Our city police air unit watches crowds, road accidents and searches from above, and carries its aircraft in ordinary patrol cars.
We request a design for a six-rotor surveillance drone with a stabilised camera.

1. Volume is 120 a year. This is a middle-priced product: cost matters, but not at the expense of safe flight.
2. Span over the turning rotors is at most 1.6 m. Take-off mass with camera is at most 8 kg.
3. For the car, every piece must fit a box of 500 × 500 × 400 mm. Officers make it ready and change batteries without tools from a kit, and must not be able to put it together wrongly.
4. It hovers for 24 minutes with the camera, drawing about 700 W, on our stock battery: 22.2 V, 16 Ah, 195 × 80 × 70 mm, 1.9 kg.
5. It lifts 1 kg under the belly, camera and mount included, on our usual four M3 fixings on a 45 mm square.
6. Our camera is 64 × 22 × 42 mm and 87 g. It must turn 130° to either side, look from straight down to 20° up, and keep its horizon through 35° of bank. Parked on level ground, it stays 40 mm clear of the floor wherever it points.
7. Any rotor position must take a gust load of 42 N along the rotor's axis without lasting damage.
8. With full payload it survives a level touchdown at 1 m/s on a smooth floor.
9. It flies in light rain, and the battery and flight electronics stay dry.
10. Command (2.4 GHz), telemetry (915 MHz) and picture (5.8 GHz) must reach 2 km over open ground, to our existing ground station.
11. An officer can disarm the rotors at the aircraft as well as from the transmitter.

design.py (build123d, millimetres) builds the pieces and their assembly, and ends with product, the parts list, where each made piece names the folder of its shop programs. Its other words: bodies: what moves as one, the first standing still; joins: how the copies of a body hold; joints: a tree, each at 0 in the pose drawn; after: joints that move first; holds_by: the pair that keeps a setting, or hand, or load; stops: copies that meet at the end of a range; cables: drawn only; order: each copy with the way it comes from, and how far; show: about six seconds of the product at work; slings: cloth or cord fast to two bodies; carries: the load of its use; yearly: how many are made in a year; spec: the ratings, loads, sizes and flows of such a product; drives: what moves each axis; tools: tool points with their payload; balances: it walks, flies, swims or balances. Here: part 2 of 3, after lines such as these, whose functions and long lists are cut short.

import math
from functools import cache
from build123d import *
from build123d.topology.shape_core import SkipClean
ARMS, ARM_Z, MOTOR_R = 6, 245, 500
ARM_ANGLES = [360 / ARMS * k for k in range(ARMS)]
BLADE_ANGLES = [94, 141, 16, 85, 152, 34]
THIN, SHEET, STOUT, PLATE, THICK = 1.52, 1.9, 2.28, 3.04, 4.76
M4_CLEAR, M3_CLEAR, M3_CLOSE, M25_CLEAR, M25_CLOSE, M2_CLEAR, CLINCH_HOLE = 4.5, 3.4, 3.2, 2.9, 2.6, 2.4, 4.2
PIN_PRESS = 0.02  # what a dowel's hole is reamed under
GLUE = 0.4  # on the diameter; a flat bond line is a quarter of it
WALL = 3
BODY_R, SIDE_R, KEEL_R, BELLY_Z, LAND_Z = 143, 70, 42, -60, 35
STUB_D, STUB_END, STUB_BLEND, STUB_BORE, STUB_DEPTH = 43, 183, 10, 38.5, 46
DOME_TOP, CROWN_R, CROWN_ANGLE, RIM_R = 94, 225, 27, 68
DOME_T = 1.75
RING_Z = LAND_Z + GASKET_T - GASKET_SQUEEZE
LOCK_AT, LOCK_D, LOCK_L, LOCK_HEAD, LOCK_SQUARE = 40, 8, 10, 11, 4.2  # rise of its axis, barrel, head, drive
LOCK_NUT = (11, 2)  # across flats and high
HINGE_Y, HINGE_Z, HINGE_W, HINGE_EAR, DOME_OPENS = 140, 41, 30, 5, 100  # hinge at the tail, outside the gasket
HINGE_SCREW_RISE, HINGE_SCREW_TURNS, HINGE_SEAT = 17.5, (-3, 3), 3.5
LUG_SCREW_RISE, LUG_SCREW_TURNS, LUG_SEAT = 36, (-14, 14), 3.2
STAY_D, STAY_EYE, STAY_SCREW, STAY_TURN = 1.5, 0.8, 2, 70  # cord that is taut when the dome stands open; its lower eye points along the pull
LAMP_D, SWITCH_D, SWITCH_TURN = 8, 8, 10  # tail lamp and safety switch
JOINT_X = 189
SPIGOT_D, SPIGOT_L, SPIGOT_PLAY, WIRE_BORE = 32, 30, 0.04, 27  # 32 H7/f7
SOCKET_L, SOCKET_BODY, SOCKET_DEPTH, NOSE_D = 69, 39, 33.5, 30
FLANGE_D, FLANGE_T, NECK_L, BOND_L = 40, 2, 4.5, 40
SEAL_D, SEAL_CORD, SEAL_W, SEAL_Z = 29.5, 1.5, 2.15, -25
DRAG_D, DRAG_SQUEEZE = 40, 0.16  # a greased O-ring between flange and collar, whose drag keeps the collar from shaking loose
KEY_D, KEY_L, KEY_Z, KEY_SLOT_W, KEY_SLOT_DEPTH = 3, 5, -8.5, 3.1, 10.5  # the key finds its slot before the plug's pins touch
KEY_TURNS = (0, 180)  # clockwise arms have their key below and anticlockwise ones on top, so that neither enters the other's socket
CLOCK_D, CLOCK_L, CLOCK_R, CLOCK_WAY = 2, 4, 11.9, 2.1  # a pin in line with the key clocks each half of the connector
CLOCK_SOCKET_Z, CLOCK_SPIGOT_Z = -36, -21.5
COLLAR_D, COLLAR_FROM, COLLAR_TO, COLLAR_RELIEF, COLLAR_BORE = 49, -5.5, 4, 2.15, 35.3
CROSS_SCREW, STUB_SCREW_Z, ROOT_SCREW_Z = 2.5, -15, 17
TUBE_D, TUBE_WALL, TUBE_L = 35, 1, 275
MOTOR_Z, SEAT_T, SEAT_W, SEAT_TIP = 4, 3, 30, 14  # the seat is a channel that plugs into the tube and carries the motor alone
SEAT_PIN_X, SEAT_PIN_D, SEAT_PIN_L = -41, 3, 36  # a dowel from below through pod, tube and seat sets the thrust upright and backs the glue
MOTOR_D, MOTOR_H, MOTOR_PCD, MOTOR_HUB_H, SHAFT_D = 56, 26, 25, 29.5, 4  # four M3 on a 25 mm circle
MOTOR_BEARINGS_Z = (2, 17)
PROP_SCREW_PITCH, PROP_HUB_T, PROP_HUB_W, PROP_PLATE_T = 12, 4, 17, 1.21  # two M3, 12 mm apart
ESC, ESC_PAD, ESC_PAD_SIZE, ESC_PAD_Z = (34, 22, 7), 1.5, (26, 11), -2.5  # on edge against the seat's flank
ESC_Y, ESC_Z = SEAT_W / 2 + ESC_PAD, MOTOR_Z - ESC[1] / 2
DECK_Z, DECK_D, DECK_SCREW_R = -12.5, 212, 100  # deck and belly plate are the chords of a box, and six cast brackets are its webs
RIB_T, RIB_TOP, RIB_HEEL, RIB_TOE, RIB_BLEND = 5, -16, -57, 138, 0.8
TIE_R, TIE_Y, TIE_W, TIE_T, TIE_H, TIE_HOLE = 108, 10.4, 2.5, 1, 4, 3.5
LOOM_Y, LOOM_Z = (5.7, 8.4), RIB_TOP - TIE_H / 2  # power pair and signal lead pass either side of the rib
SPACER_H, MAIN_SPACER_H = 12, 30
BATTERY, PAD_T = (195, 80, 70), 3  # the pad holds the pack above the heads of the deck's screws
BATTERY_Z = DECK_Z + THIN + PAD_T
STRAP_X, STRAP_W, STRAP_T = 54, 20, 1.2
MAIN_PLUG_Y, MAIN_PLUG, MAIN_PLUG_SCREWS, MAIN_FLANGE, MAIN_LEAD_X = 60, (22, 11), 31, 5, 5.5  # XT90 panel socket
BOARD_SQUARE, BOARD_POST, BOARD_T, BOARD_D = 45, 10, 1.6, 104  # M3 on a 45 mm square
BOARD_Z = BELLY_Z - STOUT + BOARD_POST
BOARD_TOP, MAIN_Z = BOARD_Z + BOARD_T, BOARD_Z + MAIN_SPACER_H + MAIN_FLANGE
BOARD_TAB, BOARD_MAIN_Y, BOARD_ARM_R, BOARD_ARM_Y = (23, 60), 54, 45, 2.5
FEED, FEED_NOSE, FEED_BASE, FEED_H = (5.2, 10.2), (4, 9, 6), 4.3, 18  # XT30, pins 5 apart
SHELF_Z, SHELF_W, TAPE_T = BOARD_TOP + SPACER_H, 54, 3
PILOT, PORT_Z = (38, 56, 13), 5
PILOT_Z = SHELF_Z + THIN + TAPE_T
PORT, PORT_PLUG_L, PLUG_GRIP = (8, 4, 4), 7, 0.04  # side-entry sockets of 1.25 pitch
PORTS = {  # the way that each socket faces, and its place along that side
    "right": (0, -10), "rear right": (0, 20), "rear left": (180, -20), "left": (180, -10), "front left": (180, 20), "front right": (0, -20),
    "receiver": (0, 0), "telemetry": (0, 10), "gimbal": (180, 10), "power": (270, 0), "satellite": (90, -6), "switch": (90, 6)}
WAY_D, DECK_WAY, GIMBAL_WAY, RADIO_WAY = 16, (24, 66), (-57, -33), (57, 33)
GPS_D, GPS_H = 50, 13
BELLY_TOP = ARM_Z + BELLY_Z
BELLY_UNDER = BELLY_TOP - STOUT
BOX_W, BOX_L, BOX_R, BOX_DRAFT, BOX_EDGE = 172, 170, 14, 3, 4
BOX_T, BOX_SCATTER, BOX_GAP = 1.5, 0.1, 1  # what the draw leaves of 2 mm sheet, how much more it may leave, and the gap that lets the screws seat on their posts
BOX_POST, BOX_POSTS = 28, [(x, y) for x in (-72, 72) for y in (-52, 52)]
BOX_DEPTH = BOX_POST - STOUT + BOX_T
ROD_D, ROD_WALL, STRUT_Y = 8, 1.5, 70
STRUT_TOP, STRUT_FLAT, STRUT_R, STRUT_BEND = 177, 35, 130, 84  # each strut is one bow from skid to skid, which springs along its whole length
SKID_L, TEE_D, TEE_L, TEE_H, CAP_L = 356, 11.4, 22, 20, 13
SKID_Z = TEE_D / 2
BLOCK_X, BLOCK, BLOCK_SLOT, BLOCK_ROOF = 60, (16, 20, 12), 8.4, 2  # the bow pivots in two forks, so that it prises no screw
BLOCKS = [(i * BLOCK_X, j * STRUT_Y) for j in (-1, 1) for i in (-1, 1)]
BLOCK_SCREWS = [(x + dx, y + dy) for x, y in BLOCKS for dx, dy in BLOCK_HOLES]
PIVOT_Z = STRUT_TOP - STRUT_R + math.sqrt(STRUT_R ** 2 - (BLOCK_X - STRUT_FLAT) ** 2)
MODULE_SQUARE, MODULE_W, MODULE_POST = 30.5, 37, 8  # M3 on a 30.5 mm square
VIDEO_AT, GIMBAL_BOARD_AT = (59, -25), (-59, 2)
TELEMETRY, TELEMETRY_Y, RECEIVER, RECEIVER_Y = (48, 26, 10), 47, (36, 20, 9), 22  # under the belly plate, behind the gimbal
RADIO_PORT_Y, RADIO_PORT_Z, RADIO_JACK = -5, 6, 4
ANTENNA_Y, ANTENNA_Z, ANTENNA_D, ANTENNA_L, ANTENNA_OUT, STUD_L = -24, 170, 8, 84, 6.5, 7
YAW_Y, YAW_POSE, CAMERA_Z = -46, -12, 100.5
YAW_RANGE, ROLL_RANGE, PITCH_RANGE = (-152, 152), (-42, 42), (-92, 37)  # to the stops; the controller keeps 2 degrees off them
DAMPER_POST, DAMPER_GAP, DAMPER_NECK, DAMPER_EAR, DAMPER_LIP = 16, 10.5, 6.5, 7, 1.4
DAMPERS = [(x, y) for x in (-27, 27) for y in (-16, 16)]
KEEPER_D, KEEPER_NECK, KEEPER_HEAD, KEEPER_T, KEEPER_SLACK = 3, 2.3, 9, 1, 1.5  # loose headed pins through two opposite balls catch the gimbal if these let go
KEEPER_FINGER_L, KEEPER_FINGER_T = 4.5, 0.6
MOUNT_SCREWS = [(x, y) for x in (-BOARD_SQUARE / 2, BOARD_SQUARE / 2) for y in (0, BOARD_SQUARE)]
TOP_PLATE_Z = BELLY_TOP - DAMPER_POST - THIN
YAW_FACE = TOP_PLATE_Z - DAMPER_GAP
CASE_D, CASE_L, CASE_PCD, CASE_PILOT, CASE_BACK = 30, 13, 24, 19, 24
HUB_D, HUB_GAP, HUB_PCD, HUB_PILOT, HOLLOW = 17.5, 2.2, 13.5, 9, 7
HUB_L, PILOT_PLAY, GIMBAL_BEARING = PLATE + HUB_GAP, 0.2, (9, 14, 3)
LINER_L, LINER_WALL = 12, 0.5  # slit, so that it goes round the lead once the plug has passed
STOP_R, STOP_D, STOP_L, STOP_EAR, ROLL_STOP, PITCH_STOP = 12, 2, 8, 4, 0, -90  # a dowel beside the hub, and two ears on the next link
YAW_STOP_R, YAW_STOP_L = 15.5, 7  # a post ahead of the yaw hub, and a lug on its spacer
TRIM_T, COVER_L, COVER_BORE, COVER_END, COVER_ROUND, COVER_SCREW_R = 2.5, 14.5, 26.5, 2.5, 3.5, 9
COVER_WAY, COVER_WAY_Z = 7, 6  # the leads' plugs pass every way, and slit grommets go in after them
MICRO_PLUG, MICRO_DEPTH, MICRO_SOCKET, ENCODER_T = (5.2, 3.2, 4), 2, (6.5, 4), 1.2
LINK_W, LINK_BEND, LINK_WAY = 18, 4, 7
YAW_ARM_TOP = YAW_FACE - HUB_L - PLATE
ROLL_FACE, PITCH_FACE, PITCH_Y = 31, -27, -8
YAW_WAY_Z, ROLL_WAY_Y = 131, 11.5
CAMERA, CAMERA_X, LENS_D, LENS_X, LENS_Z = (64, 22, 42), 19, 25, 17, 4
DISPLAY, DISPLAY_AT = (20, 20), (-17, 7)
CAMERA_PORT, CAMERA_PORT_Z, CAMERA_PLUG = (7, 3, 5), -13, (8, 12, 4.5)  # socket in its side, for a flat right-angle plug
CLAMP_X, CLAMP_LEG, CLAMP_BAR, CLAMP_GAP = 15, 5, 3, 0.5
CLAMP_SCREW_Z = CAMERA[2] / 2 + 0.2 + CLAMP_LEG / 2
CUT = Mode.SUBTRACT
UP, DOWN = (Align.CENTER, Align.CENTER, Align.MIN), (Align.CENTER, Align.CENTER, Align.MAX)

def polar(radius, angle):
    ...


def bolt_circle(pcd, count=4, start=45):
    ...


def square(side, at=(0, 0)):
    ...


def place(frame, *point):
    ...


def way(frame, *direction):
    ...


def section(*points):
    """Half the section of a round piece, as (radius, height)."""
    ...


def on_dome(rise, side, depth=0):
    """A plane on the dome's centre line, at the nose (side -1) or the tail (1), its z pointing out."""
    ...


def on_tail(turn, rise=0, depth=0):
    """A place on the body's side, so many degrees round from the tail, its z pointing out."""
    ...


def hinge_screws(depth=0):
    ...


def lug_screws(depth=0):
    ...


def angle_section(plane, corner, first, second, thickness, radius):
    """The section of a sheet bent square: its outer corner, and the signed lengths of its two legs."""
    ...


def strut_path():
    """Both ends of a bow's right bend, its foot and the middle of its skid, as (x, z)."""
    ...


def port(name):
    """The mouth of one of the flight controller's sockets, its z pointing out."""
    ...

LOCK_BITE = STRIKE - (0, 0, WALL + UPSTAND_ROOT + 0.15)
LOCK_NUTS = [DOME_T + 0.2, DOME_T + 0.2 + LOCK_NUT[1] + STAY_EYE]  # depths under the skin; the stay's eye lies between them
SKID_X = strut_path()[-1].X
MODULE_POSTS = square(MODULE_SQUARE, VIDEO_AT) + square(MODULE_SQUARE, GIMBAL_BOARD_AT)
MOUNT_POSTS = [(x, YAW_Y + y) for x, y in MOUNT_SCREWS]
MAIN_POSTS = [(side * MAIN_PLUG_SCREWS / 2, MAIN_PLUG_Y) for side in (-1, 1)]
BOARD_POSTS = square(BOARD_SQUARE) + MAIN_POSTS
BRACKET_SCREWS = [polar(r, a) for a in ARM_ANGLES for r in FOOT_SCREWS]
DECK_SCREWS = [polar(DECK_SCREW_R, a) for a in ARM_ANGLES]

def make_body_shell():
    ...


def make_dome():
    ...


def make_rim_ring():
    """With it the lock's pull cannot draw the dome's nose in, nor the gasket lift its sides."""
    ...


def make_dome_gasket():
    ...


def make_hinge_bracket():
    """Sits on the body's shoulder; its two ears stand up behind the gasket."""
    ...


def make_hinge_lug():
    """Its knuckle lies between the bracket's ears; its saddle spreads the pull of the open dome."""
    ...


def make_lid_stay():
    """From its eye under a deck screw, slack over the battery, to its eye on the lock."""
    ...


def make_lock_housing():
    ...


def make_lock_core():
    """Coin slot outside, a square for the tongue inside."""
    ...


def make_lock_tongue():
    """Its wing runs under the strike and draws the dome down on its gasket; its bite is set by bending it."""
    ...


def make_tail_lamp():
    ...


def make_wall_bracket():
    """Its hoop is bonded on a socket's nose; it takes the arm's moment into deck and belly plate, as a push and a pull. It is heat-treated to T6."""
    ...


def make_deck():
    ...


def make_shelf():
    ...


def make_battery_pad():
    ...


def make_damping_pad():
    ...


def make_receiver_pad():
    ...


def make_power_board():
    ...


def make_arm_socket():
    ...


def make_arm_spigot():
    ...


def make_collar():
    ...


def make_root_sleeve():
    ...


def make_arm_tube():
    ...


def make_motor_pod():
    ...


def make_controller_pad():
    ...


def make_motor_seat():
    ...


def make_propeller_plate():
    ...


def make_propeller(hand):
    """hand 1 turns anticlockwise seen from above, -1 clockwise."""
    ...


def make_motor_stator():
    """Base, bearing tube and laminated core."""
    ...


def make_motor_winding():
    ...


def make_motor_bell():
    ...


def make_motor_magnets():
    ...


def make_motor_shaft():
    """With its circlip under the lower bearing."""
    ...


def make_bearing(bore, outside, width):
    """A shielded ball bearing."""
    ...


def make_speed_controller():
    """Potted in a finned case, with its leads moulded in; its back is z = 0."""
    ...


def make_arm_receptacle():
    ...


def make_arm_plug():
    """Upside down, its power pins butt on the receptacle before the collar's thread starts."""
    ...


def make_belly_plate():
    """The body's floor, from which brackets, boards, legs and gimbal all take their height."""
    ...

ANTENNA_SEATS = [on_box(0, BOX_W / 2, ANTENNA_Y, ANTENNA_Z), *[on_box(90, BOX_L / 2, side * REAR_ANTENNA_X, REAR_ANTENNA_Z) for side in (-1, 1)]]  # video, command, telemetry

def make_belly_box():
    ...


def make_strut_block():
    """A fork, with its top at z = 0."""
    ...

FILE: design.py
def make_strut():
    right = [(p.X, p.Y) for p in strut_path()[:3]]
    left = [(-x, z) for x, z in right]
    with BuildPart() as strut:
        with BuildLine(Plane.XZ) as bow:
            Line(left[2], left[1])
            RadiusArc(left[1], left[0], STRUT_R)
            Line(left[0], right[0])
            RadiusArc(right[0], right[1], STRUT_R)
            Line(right[1], right[2])
        with BuildSketch(Plane(bow.wire() @ 0, z_dir=bow.wire() % 0)):
            Circle(ROD_D / 2)
            Circle(ROD_D / 2 - ROD_WALL, mode=CUT)
        sweep()
        with Locations((-BLOCK_X, 0, PIVOT_Z), (BLOCK_X, 0, PIVOT_Z)):
            Cylinder(M3_CLOSE / 2, ROD_D + 1, rotation=(90, 0, 0), mode=CUT)
    return strut.part


def make_skid():
    with BuildPart() as skid:
        with BuildSketch(Plane.XZ):
            Circle(ROD_D / 2)
            Circle(ROD_D / 2 - ROD_WALL, mode=CUT)
        extrude(amount=SKID_L / 2, both=True)
    return skid.part


def make_skid_tee():
    with BuildPart() as tee:
        Cylinder(TEE_D / 2, TEE_L, rotation=(90, 0, 0))
        Cylinder(TEE_D / 2 - 0.05, TEE_H, align=UP)
        Cylinder((ROD_D + GLUE) / 2, TEE_L, rotation=(90, 0, 0), mode=CUT)
        with Locations((0, 0, SKID_Z)):
            Cylinder((ROD_D + GLUE) / 2, TEE_H, align=UP, mode=CUT)
    return tee.part


def make_skid_cap():
    with BuildPart() as cap:
        revolve(section((0, 2), (TEE_D / 2 - 1, 2), (TEE_D / 2, 1), (TEE_D / 2, 2 - CAP_L), (0.97 * ROD_D / 2, 2 - CAP_L), (0.97 * ROD_D / 2, 0), (0, 0)), Axis.Z)
    return cap.part


# ---------------------------------------------------------------- gimbal
YAW_SEAT = Plane((0, 0, YAW_FACE), (-1, 0, 0), (0, 0, -1))  # each motor's mounting face, z toward its hub
ROLL_SEAT = Plane((0, ROLL_FACE, CAMERA_Z), (1, 0, 0), (0, -1, 0))
PITCH_SEAT = Plane((PITCH_FACE, PITCH_Y, CAMERA_Z), (0, 0, -1), (1, 0, 0))
CRADLE_BACK = PITCH_Y + CAMERA[1] / 2 + SHEET
CLAMP_SCREWS = [(CLAMP_X + THICK / 2, CAMERA_Z + side * CLAMP_SCREW_Z) for side in (-1, 1)]
ENCODER_Z, SOCKET_BACK = -CASE_L - 1, -CASE_L - TRIM_T - COVER_WAY_Z
ENCODER_PORTS = [Pos(0, y, z) * Rot(-90, 0, 0) for y, z in ((8, SOCKET_BACK), (-6.5, ENCODER_Z - 3.3))]  # mouths of the sockets: in, and out through the shaft
CAMERA_SOCKET = Plane((-CAMERA[0] / 2, 0, CAMERA_PORT_Z), (0, 1, 0), (-1, 0, 0)).location


def case_holes(plane, way=None, stop=None):
    """Pilot and screw holes for a gimbal motor's case, a way for its cable, and a hole for the stop pin at that angle."""
    with BuildSketch(plane) as holes:
        Circle(CASE_PILOT / 2 + PILOT_PLAY)
        with Locations(*bolt_circle(CASE_PCD)):
            Circle(M2_CLEAR / 2)
        if way:
            with Locations(way):
                Circle(LINK_WAY / 2)
            with Locations(polar(STOP_R, stop)):
                Circle((STOP_D - PIN_PRESS) / 2)
    return holes.sketch


def stop_ears(plane, stop, ends):
    """Two ears that meet the stop pin at the ends of a joint's range."""
    beside = math.degrees(math.asin((STOP_EAR + STOP_D) / 2 / STOP_R))
    with BuildSketch(plane) as ears:
        for angle in (stop + ends[0] - beside, stop + ends[1] + beside):
            SlotCenterPoint(polar(STOP_R * 3 / 4, angle), polar(STOP_R, angle), STOP_EAR)
    return ears.sketch


def hub_holes(plane):
    """Pilot and screw holes for a gimbal motor's hub."""
    with BuildSketch(plane) as holes:
        Circle(HUB_PILOT / 2 + PILOT_PLAY)
        with Locations(*bolt_circle(HUB_PCD)):
            Circle(M2_CLEAR / 2)
    return holes.sketch


def make_damper_top_plate():
    front, back = DAMPERS[0][1] - DAMPER_EAR, MOUNT_SCREWS[-1][1] + 5
    with BuildPart() as plate:
        with BuildSketch():
            with Locations((0, (front + back) / 2)):
                RectangleRounded(2 * (DAMPERS[-1][0] + DAMPER_EAR), back - front, DAMPER_EAR)
            Circle(CASE_D / 2 + 2.5, mode=CUT)
            with Locations((0, 34)):
                SlotOverall(30, 18, mode=CUT)
            with Locations(*DAMPERS):
                Circle(DAMPER_NECK / 2, mode=CUT)
            with Locations(*MOUNT_SCREWS):
                Circle(M3_CLEAR / 2, mode=CUT)
        extrude(amount=THIN)
    return plate.part


def make_damper_lower_plate():
    with BuildPart() as plate:
        with BuildSketch():
            Circle(CASE_D / 2 + 3)
            for ear in DAMPERS[:2]:
                SlotCenterPoint((0, 0), ear, 2 * DAMPER_EAR)
            with Locations((0, -YAW_STOP_R)):
                Circle(1.5 * CLINCH_HOLE)
                Circle(CLINCH_HOLE / 2, mode=CUT)
            with Locations(*DAMPERS):
                Circle(DAMPER_NECK / 2, mode=CUT)
        extrude(amount=THIN)
        extrude(case_holes(Plane.XY), THIN, mode=CUT)
    return plate.part


def make_damper_ball():
    h, neck = DAMPER_GAP / 2, DAMPER_NECK / 2
    with BuildPart() as ball:
        with BuildSketch(Plane.XZ):
            with BuildLine():
                RadiusArc((4.2, h), (4.2, -h), 8)
                for s in (-1, 1):
                    Polyline((4.2, s * h), (neck, s * h), (neck, s * (h + THIN)), (4.2, s * (h + THIN)), (3.4, s * (h + THIN + DAMPER_LIP)), (1.8, s * (h + THIN + DAMPER_LIP)), (1.8, s * (h - 1)), (4.4, 0))
            make_face()
        revolve(axis=Axis.Z)
    return ball.part


KEEPER_L = DAMPER_GAP + 2 * (THIN + DAMPER_LIP) + KEEPER_SLACK + KEEPER_T + KEEPER_FINGER_L


def make_keeper_pin():
    """Its cap snaps into the groove under z = 0."""
    r, head, neck = KEEPER_D / 2, KEEPER_HEAD / 2, KEEPER_NECK / 2
    with BuildPart() as pin:
        revolve(section((0, -KEEPER_L - KEEPER_T), (head, -KEEPER_L - KEEPER_T), (head, -KEEPER_L), (r, -KEEPER_L), (r, -KEEPER_T), (neck, -KEEPER_T), (neck, 0),
                        (r, 0), (r, 1), (neck - 0.1, 3), (0, 3)), Axis.Z)
    return pin.part


def make_keeper_cap():
    """Four upright fingers on its flange spring over the pin's barb."""
    bore, lip, root = KEEPER_D / 2 + 0.05, KEEPER_NECK / 2 + 0.02, -KEEPER_FINGER_L
    with BuildPart() as cap:
        revolve(section((bore, root - KEEPER_T), (KEEPER_HEAD / 2, root - KEEPER_T), (KEEPER_HEAD / 2, root), (bore + KEEPER_FINGER_T, root), (bore + KEEPER_FINGER_T, 0),
                        (lip, 0), (lip, -KEEPER_T / 2), (bore, -KEEPER_T)), Axis.Z)
        with PolarLocations(0, 2, angular_range=180):
            Box(KEEPER_HEAD, 0.5, KEEPER_FINGER_L, align=DOWN, mode=CUT)
    return cap.part


def make_yaw_spacer():
    """Its lug meets the yaw stop at both ends of the range."""
    lug = 2 * YAW_STOP_R * math.sin(math.radians(YAW_RANGE[1])) - CLINCH_HOLE
    with BuildPart() as spacer:
        with BuildSketch():
            Circle(LINK_W / 2)
            RectangleRounded(lug, YAW_STOP_R + 1, 1.5, align=(Align.CENTER, Align.MIN))
        extrude(amount=PLATE)
        extrude(hub_holes(Plane.XY), PLATE, mode=CUT)
    return spacer.part


def make_yaw_arm():
    """From under the yaw hub back and down to the roll motor."""
    hub = YAW_SEAT.offset(HUB_L + PLATE)
    with BuildPart() as arm:
        extrude(angle_section(Plane.YZ, (ROLL_FACE, YAW_ARM_TOP), -ROLL_FACE, CAMERA_Z - YAW_ARM_TOP, PLATE, LINK_BEND), LINK_W / 2, both=True)
        with Locations(hub):
            Cylinder(LINK_W / 2, PLATE, align=UP)
        with Locations(ROLL_SEAT):
            Cylinder(CASE_D / 2, PLATE, align=UP)
        extrude(hub_holes(hub), PLATE, mode=CUT)
        extrude(case_holes(ROLL_SEAT, (0, YAW_WAY_Z - CAMERA_Z), ROLL_STOP), PLATE, mode=CUT)
    return arm.part


def make_roll_arm():
    """From the roll hub round the camera's side to the pitch motor."""
    hub, back = ROLL_SEAT.offset(HUB_L), ROLL_FACE - HUB_L
    with BuildPart() as arm:
        extrude(angle_section(Plane.XY.offset(CAMERA_Z), (PITCH_FACE, back), -PITCH_FACE, PITCH_Y - back, PLATE, LINK_BEND), LINK_W / 2, both=True)
        with Locations(hub):
            Cylinder(LINK_W / 2, PLATE, align=UP)
        with Locations(PITCH_SEAT):
            Cylinder(CASE_D / 2, PLATE, align=UP)
        extrude(stop_ears(hub, ROLL_STOP, ROLL_RANGE), PLATE)
        extrude(hub_holes(hub), PLATE, mode=CUT)
        extrude(case_holes(PITCH_SEAT, (0, ROLL_WAY_Y - PITCH_Y), PITCH_STOP), PLATE, mode=CUT)
    return arm.part


def make_cradle():
    """From the pitch hub round the camera's back to the clamp."""
    hub, side, cross = PITCH_SEAT.offset(HUB_L), PITCH_FACE + HUB_L, CLAMP_SCREWS[0][0]
    with BuildPart() as cradle:
        extrude(angle_section(Plane.XY.offset(CAMERA_Z), (side, CRADLE_BACK), cross + 14 - side, PITCH_Y - CRADLE_BACK, SHEET, SHEET), LINK_W / 2, both=True)
        with Locations(hub):
            Cylinder(LINK_W / 2, SHEET, align=UP)
        with BuildSketch(Plane.XZ.offset(-CRADLE_BACK)):
            with Locations((cross, CAMERA_Z)):
                SlotCenterToCenter(2 * CLAMP_SCREW_Z, 8, rotation=90)
            with Locations(*CLAMP_SCREWS):
                Circle(M2_CLEAR / 2, mode=CUT)
        extrude(amount=SHEET)
        extrude(stop_ears(hub, PITCH_STOP, PITCH_RANGE), SHEET)
        extrude(hub_holes(hub), SHEET, mode=CUT)
    return cradle.part


def make_camera_clamp():
    """Flat, with its legs toward +x; they stop short of the cradle, so that the screws squeeze the camera."""
    reach, half = CAMERA[1] - CLAMP_GAP, CLAMP_SCREW_Z + CLAMP_LEG / 2
    with BuildPart() as clamp:
        with BuildSketch() as outline:
            with Locations((-CLAMP_BAR, 0)):
                Rectangle(reach + CLAMP_BAR, 2 * half, align=(Align.MIN, Align.CENTER))
            fillet(outline.vertices().group_by(Axis.X)[0], 4)
            Rectangle(reach, 2 * (half - CLAMP_LEG), align=(Align.MIN, Align.CENTER), mode=CUT)
        extrude(amount=THICK)
        with Locations((reach, -CLAMP_SCREW_Z, THICK / 2), (reach, CLAMP_SCREW_Z, THICK / 2)):
            Cylinder(2 / 2, 7, rotation=(0, 90, 0), align=DOWN, mode=CUT)  # M2
    return clamp.part


def trim_ring_lines():
    """Outside and inside of the ring, each from its spigot to the face that lies on the motor."""
    spigot, bore, end = COVER_BORE / 2 - 0.05, CASE_BACK / 2 + 0.05, -TRIM_T - 1.5
    return [(spigot - 0.3, end), (spigot, end + 0.3), (spigot, -TRIM_T), (CASE_D / 2, -TRIM_T), (CASE_D / 2, 0)], [(bore, end), (bore, 0)]


def make_trim_ring():
    """The bright ring that centres a cover on its motor."""
    outside, inside = trim_ring_lines()
    with BuildPart() as ring:
        revolve(section(*outside, *inside[::-1]), Axis.Z)
    return ring.part


def make_encoder_cover():
    with BuildPart() as cover:
        Cylinder(CASE_D / 2, COVER_L, align=DOWN)
        fillet(cover.edges().filter_by(GeomType.CIRCLE).sort_by(Axis.Z)[0], COVER_ROUND)
        Cylinder(COVER_BORE / 2, COVER_L - COVER_END, align=DOWN, mode=CUT)
        with GridLocations(2 * COVER_SCREW_R, 0, 2, 1):
            Hole(M2_CLEAR / 2)
        with Locations((0, 0, -COVER_WAY_Z)):
            Cylinder(COVER_WAY / 2, CASE_D, rotation=(-90, 0, 0), align=UP, mode=CUT)
    return cover.part


def make_gimbal_case():
    seat = GIMBAL_BEARING[1] / 2
    with BuildPart() as case:
        revolve(section((HUB_D / 2 + 0.3, 1.2), (CASE_PILOT / 2, 1.2), (CASE_PILOT / 2, 0), (CASE_D / 2, 0), (CASE_D / 2, -CASE_L), (CASE_BACK / 2, -CASE_L), (CASE_BACK / 2, -CASE_L - 1),
                        (seat, -CASE_L - 1), (seat, -10), (13.5, -10), (13.5, -4), (seat, -4), (seat, 0), (HUB_D / 2 + 0.3, 0)), Axis.Z)
        with Locations(*bolt_circle(CASE_PCD)):
            Cylinder(2 / 2, 4, align=DOWN, mode=CUT)  # M2
        with Locations((-COVER_SCREW_R, 0, -10), (COVER_SCREW_R, 0, -10)):
            Cylinder(2 / 2, 4, align=DOWN, mode=CUT)  # M2
    return case.part


def make_gimbal_winding():
    with BuildPart() as winding:
        with BuildSketch(Plane.XY.offset(-9.2)):
            Circle(13.5)
            Circle(8.3, mode=CUT)
            with PolarLocations(9.5, 12):
                Rectangle(5, 1, mode=CUT)
        extrude(amount=4.4)
    return winding.part


def make_gimbal_rotor():
    """Hollow shaft, magnet ring and hub."""
    shaft = GIMBAL_BEARING[0] / 2
    with BuildPart() as rotor:
        revolve(section((HOLLOW / 2, 0.3 - CASE_L - 1), (shaft, 0.3 - CASE_L - 1), (shaft, -9.2), (8, -9.2), (8, -4.8), (shaft, -4.8), (shaft, 0.4), (HUB_D / 2, 0.4), (HUB_D / 2, HUB_L),
                        (HUB_PILOT / 2, HUB_L), (HUB_PILOT / 2, HUB_L + 1.2), (HOLLOW / 2, HUB_L + 1.2)), Axis.Z)
        with Locations(*[(x, y, HUB_L) for x, y in bolt_circle(HUB_PCD)]):
            Cylinder(2 / 2, HUB_L, align=DOWN, mode=CUT)  # M2
    return rotor.part


def make_shaft_liner():
    """It keeps the twisting lead off the edges of hub and link."""
    with BuildPart() as liner:
        Cylinder(HOLLOW / 2 + 0.1, LINER_L, align=DOWN)
        Hole(HOLLOW / 2 - LINER_WALL)
    return liner.part


def make_gimbal_encoder():
    """Ring-shaped encoder and driver board on the motor's back; one socket faces the cover's way, the other the hollow shaft."""
    with BuildPart() as board:
        with BuildSketch(Plane.XY.offset(ENCODER_Z)):
            Circle(CASE_BACK / 2 - 0.5)
            Circle(HOLLOW / 2, mode=CUT)
            with GridLocations(2 * COVER_SCREW_R, 0, 2, 1):
                Circle(1.4, mode=CUT)
        extrude(amount=-ENCODER_T)
        for mouth in ENCODER_PORTS:
            with Locations((0, mouth.position.Y, ENCODER_Z - ENCODER_T)):
                Box(*MICRO_SOCKET, ENCODER_Z - mouth.position.Z + 1, align=(Align.CENTER, Align.MAX, Align.MAX))
            with Locations(mouth):
                Box(*MICRO_PLUG[:2], MICRO_DEPTH, align=DOWN, mode=CUT)
    return board.part


def make_camera():
    """Looks toward -y."""
    with BuildPart() as camera:
        Box(*CAMERA)
        fillet(camera.edges(), 1.5)
        with BuildSketch(Plane.XZ.offset(CAMERA[1] / 2)):
            with Locations(DISPLAY_AT):
                Rectangle(*DISPLAY)
        extrude(amount=-1, mode=CUT)
        with BuildSketch(Plane.XZ.offset(CAMERA[1] / 2)):
            with Locations((DISPLAY_AT[0], -12)):
                Circle(4.5)
        extrude(amount=0.6)
        with Locations((DISPLAY_AT[0], 0, CAMERA[2] / 2)):
            Cylinder(5, 0.8, align=UP)
        with Locations(CAMERA_SOCKET):
            Box(*CAMERA_PORT, align=DOWN, mode=CUT)
    return camera.part


def make_camera_plug():
    with BuildPart() as plug:
        add(make_block(CAMERA_PLUG, 1))
        Box(CAMERA_PORT[0] + PLUG_GRIP, CAMERA_PORT[1] + PLUG_GRIP, CAMERA_PORT[2] - 0.5, align=DOWN)
    return plug.part


def make_camera_lens():
    with BuildPart() as lens:
        with BuildSketch():
            RectangleRounded(LENS_D + 2, LENS_D + 3, 4)
        extrude(amount=2)
        revolve(section((0, 2), (LENS_D / 2, 2), (LENS_D / 2 - 1, 8), (LENS_D / 2 - 3, 8), (LENS_D / 2 - 4, 6), (4, 7.2), (0, 7.5)), Axis.Z)
    return lens.part


# ---------------------------------------------------------------- bought units
def make_block(size, radius=2):
    """A cased unit that stands on z = 0."""
    with BuildPart() as block:
        with BuildSketch():
            RectangleRounded(*size[:2], radius)
        extrude(amount=size[2])
    return block.part


def make_flight_controller():
    with BuildPart() as pilot:
        add(make_block(PILOT, 4))
        chamfer(pilot.edges().group_by(Axis.Z)[-1], 1.2)
        with Locations(*[port(name) for name in PORTS]):
            Box(*PORT, align=DOWN, mode=CUT)
    return pilot.part


def make_plug(width, height, length, depth):
    """A lead's plug, which goes so deep into a socket whose mouth is z = 0."""
    with BuildPart() as plug:
        with Locations((0, 0, -depth)):
            Box(width + PLUG_GRIP, height + PLUG_GRIP, length, align=UP)
    return plug.part


def make_feed_socket():
    with BuildPart() as socket:
        add(make_block((*FEED, FEED_BASE), 1))
        with Locations((0, 0, FEED_BASE)):
            add(make_block(FEED_NOSE, 0.6))
        with GridLocations(0, 2 * BOARD_ARM_Y, 1, 2):
            Cylinder(1.7 / 2, 3, align=DOWN)
    return socket.part


def make_feed_plug():
    with BuildPart() as plug:
        add(make_block((*FEED, FEED_H - FEED_BASE), 1))
        add(make_block((FEED_NOSE[0] - PLUG_GRIP, FEED_NOSE[1] - PLUG_GRIP, FEED_NOSE[2] + 0.5), 0.6), mode=CUT)
    return plug.part


def make_radio(size):
    """It hangs from z = 0, with its data socket toward +x and its antenna jack toward -x."""
    with BuildPart() as radio:
        add(make_block(size), rotation=(180, 0, 0))
        with Locations(radio_port(size)):
            Box(*PORT, align=DOWN, mode=CUT)
        with Locations((-size[0] / 2, RADIO_PORT_Y, -RADIO_PORT_Z)):
            Cylinder(JACK[0] / 2, RADIO_JACK, rotation=(0, 90, 0), align=DOWN)
    return radio.part


def radio_port(size):
    return Plane((size[0] / 2, RADIO_PORT_Y + 1, -RADIO_PORT_Z), (0, 1, 0), (1, 0, 0)).location


def make_battery():
    with BuildPart() as battery:
        Box(*BATTERY, align=UP)
        fillet(battery.edges(), 5)
    return battery.part


def make_battery_strap():
    height = THIN + PAD_T + BATTERY[2]
    with BuildPart() as strap:
        with BuildSketch(Plane.YZ):
            with Locations((0, height / 2)):
                RectangleRounded(BATTERY[1] + 2 * STRAP_T, height + 2 * STRAP_T, 2 + STRAP_T)
                RectangleRounded(BATTERY[1], height, 2, mode=CUT)
        extrude(amount=STRAP_W / 2, both=True)
    return strap.part


def make_main_socket():
    """The top of its flange is z = 0."""
    with BuildPart() as socket:
        with BuildSketch():
            SlotCenterToCenter(MAIN_PLUG_SCREWS, 9)
            with GridLocations(MAIN_PLUG_SCREWS, 0, 2, 1):
                Circle(M3_CLOSE / 2, mode=CUT)
        extrude(amount=-MAIN_FLANGE)
        with Locations((0, 0, -10)):
            add(make_block((*MAIN_PLUG, 18)))
        with Locations((0, 0, -2)):
            add(make_block((MAIN_PLUG[0] - 3, MAIN_PLUG[1] - 3, 10), 1), mode=CUT)
    return socket.part


def make_main_plug():
    with BuildPart() as plug:
        add(make_block((*MAIN_PLUG, 16)))
        with Locations((0, 0, -9)):
            add(make_block((MAIN_PLUG[0] - 2.96, MAIN_PLUG[1] - 2.96, 9), 1))
    return plug.part


def make_safety_switch():
    """Its bezel lies on the shell, at z = 0."""
    with BuildPart() as switch:
        revolve(section((0, 3.5), (2.5, 3.2), (2.5, 1.5), (5, 1.5), (5.5, 1), (5.5, 0), (SWITCH_D / 2, 0), (SWITCH_D / 2, -10), (3.3, -10), (3.3, -15), (0, -15)), Axis.Z)
    return switch.part


def make_satellite_receiver():
    with BuildPart() as puck:
        Cylinder(GPS_D / 2, GPS_H, align=DOWN)
        fillet(puck.edges().filter_by(GeomType.CIRCLE).sort_by(Axis.Z)[0], 3)
    return puck.part


def module_board():
    with BuildPart() as board:
        with BuildSketch():
            RectangleRounded(MODULE_W, MODULE_W, 3)
            with Locations(*square(MODULE_SQUARE)):
                Circle(3.2 / 2, mode=CUT)
        extrude(amount=-BOARD_T)
    return board.part


JACK, JACK_AT = (4, 6, 6), (13.5, 6)  # MMCX


def make_video_transmitter():
    with BuildPart() as video:
        add(module_board())
        with Locations((0, 0, -BOARD_T)):
            Box(22, 32, 4, align=DOWN)
            with GridLocations(4, 0, 6, 1):
                Box(1.4, 32, 11, align=DOWN)
        with Locations((*JACK_AT, -BOARD_T)):
            Box(*JACK, align=DOWN)
    return video.part


def make_gimbal_controller():
    with BuildPart() as board:
        add(module_board())
        with Locations((0, 0, -BOARD_T)):
            Box(12, 12, 1.6, align=DOWN)
            with GridLocations(0, MODULE_W - 5, 1, 2):
                Box(18, 5, 4.5, align=DOWN)
            with Locations((MODULE_W / 2 - 2.5, 0)):
                Box(5, 18, 4.5, align=DOWN)
    return board.part


def make_antenna():
    """Its shoulder lies on the box's wall, at z = 0; the knuckle is set so that the rod hangs plumb."""
    r = ANTENNA_D / 2
    with BuildPart() as antenna:
        revolve(section((0, -STUD_L), (r, -STUD_L), (r, 0), (7.5, 0), (7.5, 1), (r, 1.8), (r, ANTENNA_OUT), (0, ANTENNA_OUT)), Axis.Z)
        with Locations(Pos(0, 0, ANTENNA_OUT) * Rot(0, -90 - BOX_DRAFT, 0)):
            Box(ANTENNA_D, ANTENNA_D + 0.4, ANTENNA_D + 0.4)
            Cylinder(r - 0.2, ANTENNA_L - r, align=DOWN)
        fillet(antenna.edges().filter_by(GeomType.CIRCLE).sort_by(Axis.X)[-1], r - 1)
    return antenna.part


def make_grommet(panel, hole=WAY_D, lip=1.4):
    r = hole / 2
    with BuildPart() as grommet:
        revolve(section((r - lip, -lip), (r + lip, -lip), (r + lip, 0), (r, 0), (r, panel), (r + lip, panel), (r + lip, panel + lip), (r - lip, panel + lip)), Axis.Z)
    return grommet.part


def make_cable_tie():
    """Through a bracket's rib, over its top edge at z = 0, and round an arm's wires."""
    with BuildPart() as tie:
        with BuildSketch(Plane.YZ):
            with Locations((0, -TIE_H / 2)):
                RectangleRounded(2 * TIE_Y, TIE_H + 2 * TIE_T, 0.3 + TIE_T)
                RectangleRounded(2 * (TIE_Y - TIE_T), TIE_H, 0.3, mode=CUT)
        extrude(amount=TIE_W / 2, both=True)
        with Locations((0, LOOM_Y[0], -TIE_H)):
            Box(4.5, 4.5, 4, align=DOWN)
    return tie.part


# ---------------------------------------------------------------- standard parts
HEADS = {("ISO7380", 4): (7.6, 2.2), ("ISO7380", 3): (5.7, 1.65), ("ISO7380", 2.5): (4.7, 1.4), ("ISO4762", 3): (5.5, 3), ("ISO7045", 2): (4, 1.6)}


@cache
def make_screw(standard, d, length):
    across, high = HEADS[standard, d]
    r, crown = across / 2, 0.25 if standard == "ISO4762" else 0.25 * across
    rim = {"ISO7380": 0.25, "ISO4762": high - 0.3}.get(standard, 0.45 * high)
    with BuildPart() as screw:
        revolve(section((0, -length), (d / 2 - 0.3, -length), (d / 2, 0.3 - length), (d / 2, 0), (r, 0), (r, rim), (r - 0.3 * crown, (rim + high) / 2), (r - crown, high), (0, high)), Axis.Z)
        with BuildSketch(Plane.XY.offset(high)):
            if standard in ("ISO7380", "ISO4762"):
                RegularPolygon((min(d - 1, 2.5) if standard == "ISO7380" else d - 0.5) / 2, 6, major_radius=False)
            else:
                Rectangle(0.45 * across, 0.5)
                Rectangle(0.5, 0.45 * across)
        extrude(amount=-0.6 * high, mode=CUT)
    return screw.part


def make_nut(d, flats, high, collar=0):
    with BuildPart() as nut:
        with BuildSketch():
            RegularPolygon(flats / 2, 6, major_radius=False)
        extrude(amount=high)
        corner, ease = flats / math.sqrt(3) + 0.01, flats / 16
        revolve(section((0, 0), (flats / 2 - 0.01, 0), (corner, ease), (corner, high - ease), (flats / 2 - 0.01, high), (0, high)), Axis.Z, mode=Mode.INTERSECT)
        if collar:
            Cylinder(flats / 2 - 0.2, high + collar, align=UP)
        Hole(d / 2)
    return nut.part


def make_hex_spacer(length=SPACER_H):
    with BuildPart() as spacer:
        with BuildSketch():
            RegularPolygon(5.5 / 2, 6, major_radius=False)
        extrude(amount=length)
        Cylinder(3 / 2, 6, align=DOWN)
        with Locations((0, 0, length)):
            Cylinder(3 / 2, 7, align=DOWN, mode=CUT)
    return spacer.part


@cache
def make_standoff(length):
    with BuildPart() as standoff:
        Cylinder(CLINCH_HOLE / 2, length, align=UP)
        Hole(3 / 2)
    return standoff.part


def make_dowel(d, length):
    with BuildPart() as pin:
        Cylinder(d / 2, length, align=UP)
        chamfer(pin.edges().filter_by(GeomType.CIRCLE), d / 10)
    return pin.part


def make_o_ring(bore):
    with BuildPart() as ring:
        Torus((bore + SEAL_CORD) / 2, SEAL_CORD / 2)
    return ring.part


# ---------------------------------------------------------------- places
BODY = Pos(0, 0, ARM_Z)
FLIP = Rot(180, 0, 0)
ARM_AT = [BODY * Rot(0, 0, angle) for angle in ARM_ANGLES]
JOINT_AT = [arm * Pos(JOINT_X, 0, 0) * Rot(0, 90, 0) for arm in ARM_AT]
KEYED_AT = [joint * Rot(0, 0, KEY_TURNS[k % 2]) for k, joint in enumerate(JOINT_AT)]
POD_AT = [arm * Pos(MOTOR_R, 0, 0) for arm in ARM_AT]
MOTOR_AT = [pod * Pos(0, 0, MOTOR_Z) for pod in POD_AT]
ROTOR_AT = [motor * Rot(0, 0, blade - angle) for motor, blade, angle in zip(MOTOR_AT, BLADE_ANGLES, ARM_ANGLES)]
TEE_AT = [Pos(side * SKID_X, end * STRUT_Y, SKID_Z) * Rot(0, side * (STRUT_BEND - 90), 0) for end in (-1, 1) for side in (1, -1)]
PIVOT_AT = [Pos(x, y, PIVOT_Z) * Rot(math.copysign(90, -y), 0, 0) for x, y in BLOCKS]
PORT_AT = {name: BODY * Pos(0, 0, PILOT_Z) * port(name) for name in PORTS}
RADIO_AT = [Pos(0, y, BELLY_UNDER) for y in (RECEIVER_Y, TELEMETRY_Y)]
RADIO_PORT_AT = [radio * radio_port(size) for radio, size in zip(RADIO_AT, (RECEIVER, TELEMETRY))]
MOUNT = Pos(0, YAW_Y, 0)
GIMBAL = MOUNT * Rot(0, 0, YAW_POSE)
CASE_AT = [MOUNT * YAW_SEAT.location, GIMBAL * ROLL_SEAT.location, GIMBAL * PITCH_SEAT.location]
HUB_AT = [GIMBAL * seat.location for seat in (YAW_SEAT, ROLL_SEAT, PITCH_SEAT)]
CAMERA_AT = GIMBAL * Pos(CAMERA_X, PITCH_Y, CAMERA_Z)
LOCK = BODY * on_dome(LOCK_AT, -1).location
GPS_TOP = DOME_TOP - DOME_T - TAPE_T - 1.1
KEEPER_AT = [MOUNT * Pos(*at, TOP_PLATE_Z + THIN + DAMPER_LIP + KEEPER_T + KEEPER_FINGER_L) for at in (DAMPERS[0], DAMPERS[-1])]
ANTENNA_AT = [Pos(0, 0, BELLY_UNDER) * seat * Pos(0, 0, BOX_SCATTER) for seat in ANTENNA_SEATS]
HINGE_PIN = BODY * Pos(0, HINGE_Y, HINGE_Z) * Rot(0, 90, 0)


def spots(points, z, frame=Location(), turn=Location()):
    return [frame * Pos(x, y, z) * turn for x, y in points]


def cross(z):
    """Both sides of every arm joint."""
    return [joint * Pos(0, side * STUB_D / 2, z) * Rot(-90 * side, 0, 0) for joint in JOINT_AT for side in (-1, 1)]


def copies(places, piece):
    return [place * piece for place in places]


if __name__ == "__main__":
    def button(length, d=3):
        return make_screw("ISO7380", d, length)

    def pan(length):
        return make_screw("ISO7045", 2, length)

    lock_nut = make_nut(3, 5.5, 2.4, 1.6)
    prop_screws = [(-PROP_SCREW_PITCH / 2, 0), (PROP_SCREW_PITCH / 2, 0)]
    cover_screws = [(-COVER_SCREW_R, 0), (COVER_SCREW_R, 0)]
    assembly = Compound(children=[
        BODY * make_body_shell(),  # Body shell-1
        BODY * make_dome(),  # Dome-1
        BODY * Pos(0, 0, RING_Z) * make_rim_ring(),  # Rim ring-1
        BODY * Pos(0, 0, LAND_Z) * make_dome_gasket(),  # Dome gasket-1
        BODY * make_hinge_bracket(),  # Hinge bracket-1
        BODY * make_hinge_lug(),  # Hinge lug-1
        *copies([BODY * screw for screw in hinge_screws(-HINGE_SEAT)], button(12)),  # Hinge screw

        *copies([BODY * screw * FLIP for screw in hinge_screws(WALL + 0.12)], lock_nut),  # Hinge nut
        *copies([BODY * screw for screw in lug_screws(-LUG_SEAT)], button(10)),  # Lug screw
        *copies([BODY * screw * FLIP for screw in lug_screws(DOME_T + 0.06)], lock_nut),  # Lug nut
        HINGE_PIN * Pos(0, 0, HINGE_W / 2) * make_screw("ISO4762", 3, 35),  # Hinge pin-1
        HINGE_PIN * Pos(0, 0, -HINGE_W / 2) * FLIP * lock_nut,  # Pin nut-1
        LOCK * make_lock_housing(),  # Lock housing-1
        LOCK * make_lock_core(),  # Lock core-1
        *copies([LOCK * Pos(0, 0, -depth) * FLIP for depth in LOCK_NUTS], make_nut(LOCK_D, *LOCK_NUT)),  # Lock nut
        LOCK * Pos(0, 0, LOCK_BITE.Z - SHEET) * make_lock_tongue(),  # Lock tongue-1
        LOCK * Pos(0, 0, LOCK_BITE.Z - SHEET) * FLIP * button(6),  # Tongue screw-1
        BODY * Pos(0, 0, GPS_TOP) * make_receiver_pad(),  # Receiver pad-1
        BODY * Pos(0, 0, GPS_TOP) * make_satellite_receiver(),  # Satellite receiver-1
        BODY * on_tail(0) * make_tail_lamp(),  # Tail lamp-1
        BODY * on_tail(SWITCH_TURN) * make_safety_switch(),  # Safety switch-1
        BODY * on_tail(SWITCH_TURN) * Pos(0, 0, -WALL - 0.3) * FLIP * make_nut(SWITCH_D, 13, 4),  # Switch nut-1

        *copies(ARM_AT, make_wall_bracket()),  # Wall bracket
        *copies(spots(BRACKET_SCREWS, BELLY_UNDER, turn=FLIP), button(10, 4)),  # Bracket screw
        *copies(spots(BOARD_POSTS, BELLY_UNDER), make_standoff(BOARD_POST)),  # Board post
        BODY * Pos(0, 0, BOARD_Z) * make_power_board(),  # Power board-1
        *copies([arm * Pos(BOARD_ARM_R, 0, BOARD_TOP) for arm in ARM_AT], make_feed_socket()),  # Feed socket
        *copies([arm * Pos(BOARD_ARM_R, 0, BOARD_TOP + FEED_BASE) for arm in ARM_AT], make_feed_plug()),  # Feed plug
        *copies(spots(square(BOARD_SQUARE), BOARD_TOP, BODY), make_hex_spacer()),  # Shelf spacer
        BODY * Pos(0, 0, SHELF_Z) * make_shelf(),  # Shelf-1
        *copies(spots(square(BOARD_SQUARE), SHELF_Z + THIN, BODY), button(6)),  # Shelf screw
        BODY * Pos(0, 0, SHELF_Z + THIN) * make_damping_pad(),  # Damping pad-1
        BODY * Pos(0, 0, PILOT_Z) * make_flight_controller(),  # Flight controller-1
        *copies([*PORT_AT.values(), *RADIO_PORT_AT], make_plug(*PORT[:2], PORT_PLUG_L, PORT[2])),  # Signal plug
        *copies([arm * Pos(TIE_R, 0, RIB_TOP) for arm in ARM_AT], make_cable_tie()),  # Cable tie
        BODY * Pos(0, 0, DECK_Z) * make_deck(),  # Deck-1
        BODY * make_lid_stay(),  # Lid stay-1
        *copies([BODY * Pos(x, y, DECK_Z + THIN + (STAY_EYE if k == STAY_SCREW else 0)) for k, (x, y) in enumerate(DECK_SCREWS)], button(8, 4)),  # Deck screw
        *copies(spots(MAIN_POSTS, BOARD_Z, BODY), make_hex_spacer(MAIN_SPACER_H)),  # Socket spacer
        BODY * Pos(0, MAIN_PLUG_Y, MAIN_Z) * make_main_socket(),  # Main socket-1
        *copies(spots(MAIN_POSTS, MAIN_Z, BODY), button(10)),  # Socket screw
        BODY * Pos(0, MAIN_PLUG_Y, MAIN_Z + 8) * make_main_plug(),  # Main plug-1
        BODY * Pos(*DECK_WAY, DECK_Z) * make_grommet(THIN),  # Deck grommet-1
        BODY * Pos(0, 0, DECK_Z + THIN) * make_battery_pad(),  # Battery pad-1
        BODY * Pos(0, 0, BATTERY_Z) * make_battery(),  # Battery-1
        *copies(spots([(-STRAP_X, 0), (STRAP_X, 0)], DECK_Z, BODY), make_battery_strap()),  # Battery strap

        *copies(KEYED_AT, make_arm_socket()),  # Arm socket
        *copies([j * Pos(0, 0, -SOCKET_DEPTH) for j in JOINT_AT], make_arm_receptacle()),  # Arm receptacle
        *copies(cross(STUB_SCREW_Z), button(5, CROSS_SCREW)),  # Stub screw
        *copies(KEYED_AT, make_arm_spigot()),  # Arm spigot
        *copies([j * Pos(WIRE_BORE / 2 + 0.2, 0, KEY_Z) * Rot(0, 90, 0) for j in KEYED_AT], make_dowel(KEY_D, KEY_L)),  # Key pin
        *copies([j * Pos(CLOCK_R, 0, z) * Rot(0, 90, 0) for j in KEYED_AT for z in (CLOCK_SOCKET_Z, CLOCK_SPIGOT_Z)], make_dowel(CLOCK_D, CLOCK_L)),  # Clocking pin
        *copies([j * Pos(0, 0, SEAL_Z) for j in JOINT_AT], make_o_ring(SEAL_D)),  # Joint O-ring
        *copies([j * Pos(0, 0, -SPIGOT_L) for j in JOINT_AT], make_arm_plug()),  # Arm plug
        *copies(JOINT_AT, make_collar()),  # Collar
        *copies([j * Pos(0, 0, FLANGE_T - COLLAR_RELIEF / 2) for j in JOINT_AT], make_o_ring(DRAG_D)),  # Collar O-ring
        *copies(JOINT_AT, make_root_sleeve()),  # Root sleeve
        *copies([j * Pos(0, 0, NECK_L) for j in JOINT_AT], make_arm_tube()),  # Arm tube
        *copies(cross(ROOT_SCREW_Z), button(8, CROSS_SCREW)),  # Root screw
        *copies(POD_AT, make_motor_pod()),  # Motor pod
        *copies(POD_AT, make_motor_seat()),  # Motor seat
        *copies([p * Pos(SEAT_PIN_X, 0, TUBE_D / 2) * FLIP for p in POD_AT], make_dowel(SEAT_PIN_D, SEAT_PIN_L)),  # Seat pin
        *copies([p * Pos(0, SEAT_W / 2, ESC_PAD_Z) * Rot(-90, 0, 0) for p in POD_AT], make_controller_pad()),  # Controller pad
        *copies([p * Pos(0, ESC_Y, ESC_Z) * Rot(-90, 0, 0) for p in POD_AT], make_speed_controller()),  # Speed controller
        *copies([s for p in POD_AT for s in spots(bolt_circle(MOTOR_PCD), MOTOR_Z - SEAT_T, p, FLIP)], button(8)),  # Motor screw
        *copies(MOTOR_AT, make_motor_stator()),  # Motor stator
        *copies(MOTOR_AT, make_motor_winding()),  # Motor winding
        *copies([m * Pos(0, 0, z) for m in MOTOR_AT for z in MOTOR_BEARINGS_Z], make_bearing(SHAFT_D, 13, 5)),  # Motor bearing
        *copies(ROTOR_AT, make_motor_bell()),  # Motor bell
        *copies(ROTOR_AT, make_motor_magnets()),  # Motor magnets
        *copies(ROTOR_AT, make_motor_shaft()),  # Motor shaft
        *copies([r * Pos(0, 0, MOTOR_HUB_H) for r in ROTOR_AT[0::2]], make_propeller(-1)),  # Propeller CW
        *copies([r * Pos(0, 0, MOTOR_HUB_H) for r in ROTOR_AT[1::2]], make_propeller(1)),  # Propeller CCW
        *copies([r * Pos(0, 0, MOTOR_HUB_H + PROP_HUB_T) for r in ROTOR_AT], make_propeller_plate()),  # Propeller plate
        *copies([s for r in ROTOR_AT for s in spots(prop_screws, MOTOR_HUB_H + PROP_HUB_T + PROP_PLATE_T, r)], make_screw("ISO4762", 3, 10)),  # Propeller screw

        Pos(0, 0, BELLY_UNDER) * make_belly_plate(),  # Belly plate-1
        *copies(spots((GIMBAL_WAY, RADIO_WAY), BELLY_UNDER), make_grommet(STOUT)),  # Grommet
        *copies(spots(BOX_POSTS, BELLY_TOP, turn=FLIP), make_standoff(BOX_POST)),  # Box post
        *copies(spots(MODULE_POSTS, BELLY_TOP, turn=FLIP), make_standoff(MODULE_POST)),  # Module post
        *copies(spots(MOUNT_POSTS, BELLY_TOP, turn=FLIP), make_standoff(DAMPER_POST)),  # Mount post
        *copies(spots(BLOCKS, BELLY_UNDER), make_strut_block()),  # Strut block
        *copies(spots(BLOCK_SCREWS, BELLY_TOP), button(10)),  # Block screw
        *copies(spots([(0, -STRUT_Y), (0, STRUT_Y)], 0), make_strut()),  # Strut
        *copies([pivot * Pos(0, 0, BLOCK[1] / 2) for pivot in PIVOT_AT], button(25)),  # Strut screw
        *copies([pivot * FLIP * Pos(0, 0, BLOCK[1] / 2) for pivot in PIVOT_AT], lock_nut),  # Strut nut
        *copies(TEE_AT, make_skid_tee()),  # Skid tee
        *copies(spots([(SKID_X, 0), (-SKID_X, 0)], SKID_Z), make_skid()),  # Skid
        *copies([Pos(x, end * SKID_L / 2, SKID_Z) * Rot(-90 * end, 0, 0) for x in (SKID_X, -SKID_X) for end in (-1, 1)], make_skid_cap()),  # Skid cap
        Pos(*VIDEO_AT, BELLY_TOP - MODULE_POST) * make_video_transmitter(),  # Video transmitter-1
        Pos(*GIMBAL_BOARD_AT, BELLY_TOP - MODULE_POST) * make_gimbal_controller(),  # Gimbal controller-1
        *copies(spots(MODULE_POSTS, BELLY_TOP - MODULE_POST - BOARD_T, turn=FLIP), button(6)),  # Module screw
        RADIO_AT[0] * make_radio(RECEIVER),  # Command receiver-1
        RADIO_AT[1] * make_radio(TELEMETRY),  # Telemetry radio-1
        ANTENNA_AT[0] * make_antenna(),  # Antenna-1
        ANTENNA_AT[1] * make_antenna(),  # Command antenna-1
        ANTENNA_AT[2] * make_antenna(),  # Telemetry antenna-1
        *copies([a * Pos(0, 0, -BOX_T - BOX_SCATTER) * FLIP for a in ANTENNA_AT], make_nut(ANTENNA_D, 13, 4)),  # Antenna nut
        Pos(0, 0, BELLY_UNDER) * make_belly_box(),  # Belly box-1
        *copies(spots(BOX_POSTS, BELLY_UNDER - BOX_DEPTH, turn=FLIP), button(6)),  # Box screw

        MOUNT * Pos(0, 0, TOP_PLATE_Z) * make_damper_top_plate(),  # Damper top plate-1
        *copies(spots(MOUNT_POSTS, TOP_PLATE_Z, turn=FLIP), button(6)),  # Mount screw
        *copies(spots(DAMPERS, YAW_FACE + DAMPER_GAP / 2, MOUNT), make_damper_ball()),  # Damper ball
        MOUNT * Pos(0, 0, YAW_FACE - THIN) * make_damper_lower_plate(),  # Damper lower plate-1
        *copies(KEEPER_AT, make_keeper_pin()),  # Keeper pin
        *copies(KEEPER_AT, make_keeper_cap()),  # Keeper cap
        MOUNT * Pos(0, -YAW_STOP_R, YAW_FACE) * FLIP * make_standoff(YAW_STOP_L),  # Yaw stop-1
        *copies([c * Pos(*polar(STOP_R, stop)) for c, stop in zip(CASE_AT[1:], (ROLL_STOP, PITCH_STOP))], make_dowel(STOP_D, STOP_L)),  # Stop pin
        *copies(CASE_AT, make_gimbal_case()),  # Gimbal motor case
        *copies(CASE_AT, make_gimbal_winding()),  # Gimbal motor winding
        *copies([c * Pos(0, 0, z) for c in CASE_AT for z in (-3, -CASE_L)], make_bearing(*GIMBAL_BEARING)),  # Gimbal motor bearing
        *copies(CASE_AT, make_gimbal_encoder()),  # Gimbal motor encoder
        *copies([c * mouth for c in CASE_AT for mouth in ENCODER_PORTS], make_plug(*MICRO_PLUG, MICRO_DEPTH)),  # Gimbal plug
        *copies(HUB_AT, make_gimbal_rotor()),  # Gimbal motor rotor
        *copies([hub * Pos(0, 0, HUB_L + link) for hub, link in zip(HUB_AT, (2 * PLATE, PLATE, SHEET))], make_shaft_liner()),  # Shaft liner
        *copies([c * Pos(0, 0, -CASE_L) for c in CASE_AT[1:]], make_trim_ring()),  # Trim ring
        *copies([c * Pos(0, 0, -CASE_L - TRIM_T) for c in CASE_AT[1:]], make_encoder_cover()),  # Encoder cover
        *copies([c * Pos(0, CASE_D / 2, SOCKET_BACK) * Rot(90, 0, 0) for c in CASE_AT[1:]], make_grommet(2, COVER_WAY, 0.8)),  # Cover grommet
        *copies([s for c in CASE_AT[1:] for s in spots(cover_screws, -CASE_L - TRIM_T - COVER_L, c, FLIP)], pan(20)),  # Cover screw
        *copies(spots(bolt_circle(CASE_PCD), THIN, CASE_AT[0]), pan(5)),  # Yaw case screw
        *copies([s for c in CASE_AT[1:] for s in spots(bolt_circle(CASE_PCD), PLATE, c)], pan(6)),  # Case screw
        *copies(spots(bolt_circle(HUB_PCD), HUB_L + 2 * PLATE, HUB_AT[0]), pan(10)),  # Yaw hub screw
        *copies(spots(bolt_circle(HUB_PCD), HUB_L + PLATE, HUB_AT[1]), pan(6)),  # Roll hub screw
        *copies(spots(bolt_circle(HUB_PCD), HUB_L + SHEET, HUB_AT[2]), pan(5)),  # Pitch hub screw
        GIMBAL * Pos(0, 0, YAW_ARM_TOP) * make_yaw_spacer(),  # Yaw spacer-1
        GIMBAL * make_yaw_arm(),  # Yaw arm-1
        GIMBAL * make_roll_arm(),  # Roll arm-1
        *copies([CASE_AT[1] * Pos(0, YAW_WAY_Z - CAMERA_Z), CASE_AT[2] * Pos(0, ROLL_WAY_Y - PITCH_Y)], make_grommet(PLATE, LINK_WAY, 0.8)),  # Link grommet
        GIMBAL * make_cradle(),  # Cradle-1
        GIMBAL * Plane((CLAMP_X, PITCH_Y - CAMERA[1] / 2, CAMERA_Z), (0, 1, 0), (1, 0, 0)).location * make_camera_clamp(),  # Camera clamp-1
        *copies([GIMBAL * Pos(x, CRADLE_BACK, z) * Rot(-90, 0, 0) for x, z in CLAMP_SCREWS], pan(8)),  # Clamp screw
        GIMBAL * Pos(0, CRADLE_BACK, CAMERA_Z) * Rot(-90, 0, 0) * make_block((16, 12, 2.5), 1),  # Camera gyro-1
        CAMERA_AT * make_camera(),  # Camera-1
        CAMERA_AT * CAMERA_SOCKET * make_camera_plug(),  # Camera plug-1
        CAMERA_AT * Pos(LENS_X, -CAMERA[1] / 2, LENS_Z) * Rot(90, 0, 0) * make_camera_lens(),  # Camera lens-1
        CAMERA_AT * Pos(DISPLAY_AT[0], 1 - CAMERA[1] / 2, DISPLAY_AT[1]) * Rot(90, 0, 0) * make_block((*DISPLAY, 0.7), 0.5),  # Camera display-1
    ])


# ---------------------------------------------------------------- product
def each(name, count, index=0):
    """The names of the index-th set of count copies."""
    return [f"{name}-{index * count + n + 1}" for n in range(count)]


def put(names, side=None, travel=40, **more):
    names = [names] if isinstance(names, str) else names
    return {"put": names, **({"from": list(side), "travel": travel} if side else {}), **more}


def made(folder, material, finish):
    return {"folder": folder, "material": material, "finish": finish}


def bought(name, finish, material, grams, **more):
    return {"bought": name, "finish": finish, "material": material, "grams": grams, **more}


def thread(d, pitch, start, end, male=False):
    return {"male": male, "d": d, "pitch": pitch, "from": list(start), "to": list(end)}


def tapped(d, pitch, points, top, bottom):
    return [thread(d, pitch, (x, y, top), (x, y, bottom)) for x, y in points]


def hex_spacer(length):
    ends = [thread(3, 0.5, (0, 0, 0), (0, 0, -6), True), thread(3, 0.5, (0, 0, length), (0, 0, length - 7))]
    return bought(f"hex spacer M3 x {length}, male-female", BLACK, AL, round(0.07 * length, 1), threads=ends)


def cable(d, colour, *points):
    """Each point is a body, a frame, a place in it and the way that the cable runs there."""
    return {"d": d, "finish": f"{colour} rubber", "through": [[body, place(frame, *at), way(frame, *Vector(*run).normalized())] for body, frame, at, run in points]}


def fixed(d, colour, frame, *points):
    return cable(d, colour, *[("frame", frame, at, run) for at, run in points])


X, Y, Z, NX, NY, NZ = (1, 0, 0), (0, 1, 0), (0, 0, 1), (-1, 0, 0), (0, -1, 0), (0, 0, -1)
AL, AL_BENT, AL_HARD, AL_CAST = "aluminium 6061-T6", "aluminium 5052-H32", "aluminium 7075-T6", "aluminium A356"
WHITE, BLACK, BRIGHT = "#e4edf2 paint", "black anodised", "aluminium"
MOTOR = "brushless outrunner motor 4610, 320 rpm/V, 24 slots 28 poles, 22.2 V 450 W, 170 g"
GIMBAL_MOTOR = "hollow-shaft brushless gimbal motor 30 x 13, bore 7, with encoder and driver, 12 V 6 W"
ACTION_CAMERA = "action camera 64 x 22 x 42, 5 V 3 W"
CAM_LOCK = "quarter-turn lock M8, coin slot, with detents"
ANTENNAS = {"Antenna": "5.8 GHz", "Command antenna": "2.4 GHz", "Telemetry antenna": "915 MHz"}
STANDARD = {  # screws that have no lock nut are bought with a nylon patch on their thread
    "ISO7380 M3x6": ["Tongue screw", "Shelf screw", "Module screw", "Box screw", "Mount screw"], "ISO7380 M4x8": ["Deck screw"], "ISO7380 M4x10": ["Bracket screw"],
    "ISO7380 M3x8": ["Motor screw"], "ISO7380 M3x10": ["Lug screw", "Block screw", "Socket screw"], "ISO7380 M3x12": ["Hinge screw"], "ISO7380 M3x25": ["Strut screw"],
    "ISO4762 M3x35": ["Hinge pin"], "ISO10511 M3": ["Hinge nut", "Lug nut", "Pin nut", "Strut nut"], "ISO4035 M8x0.75": ["Switch nut", "Antenna nut"],
    "ISO7045 M2x5": ["Yaw case screw", "Pitch hub screw"], "ISO7045 M2x6": ["Case screw", "Roll hub screw"], "ISO7045 M2x8": ["Clamp screw"], "ISO7045 M2x10": ["Yaw hub screw"],
    **{f"STANDOFF M3x{length}": [name] for name, length in (
        ("Board post", BOARD_POST), ("Module post", MODULE_POST), ("Box post", BOX_POST), ("Mount post", DAMPER_POST), ("Yaw stop", YAW_STOP_L))},
    **{f"ISO2338 {d}x{length}": [name] for name, d, length in (
        ("Key pin", KEY_D, KEY_L), ("Clocking pin", CLOCK_D, CLOCK_L), ("Seat pin", SEAT_PIN_D, SEAT_PIN_L), ("Stop pin", STOP_D, STOP_L))},
    f"ORING {SEAL_D}x{SEAL_CORD}": ["Joint O-ring"], f"ORING {DRAG_D}x{SEAL_CORD}": ["Collar O-ring"]}

pieces = {
    "Body shell": made("body_shell", "PA6", WHITE),
    "Dome": made("dome", "PC", WHITE),
    "Rim ring": made("rim_ring", AL, WHITE),
    "Dome gasket": made("dome_gasket", "foam", "#1c2860 foam"),
    "Hinge bracket": made("hinge_bracket", "PA12", "white plastic"),
    "Hinge lug": made("hinge_lug", "PA12", "white plastic"),
    "Lock tongue": made("lock_tongue", "stainless steel 304", "stainless steel"),
    "Wall bracket": made("wall_bracket", AL_CAST, BRIGHT),
    "Deck": made("deck", AL, BLACK),
    "Shelf": made("shelf", AL, BLACK),
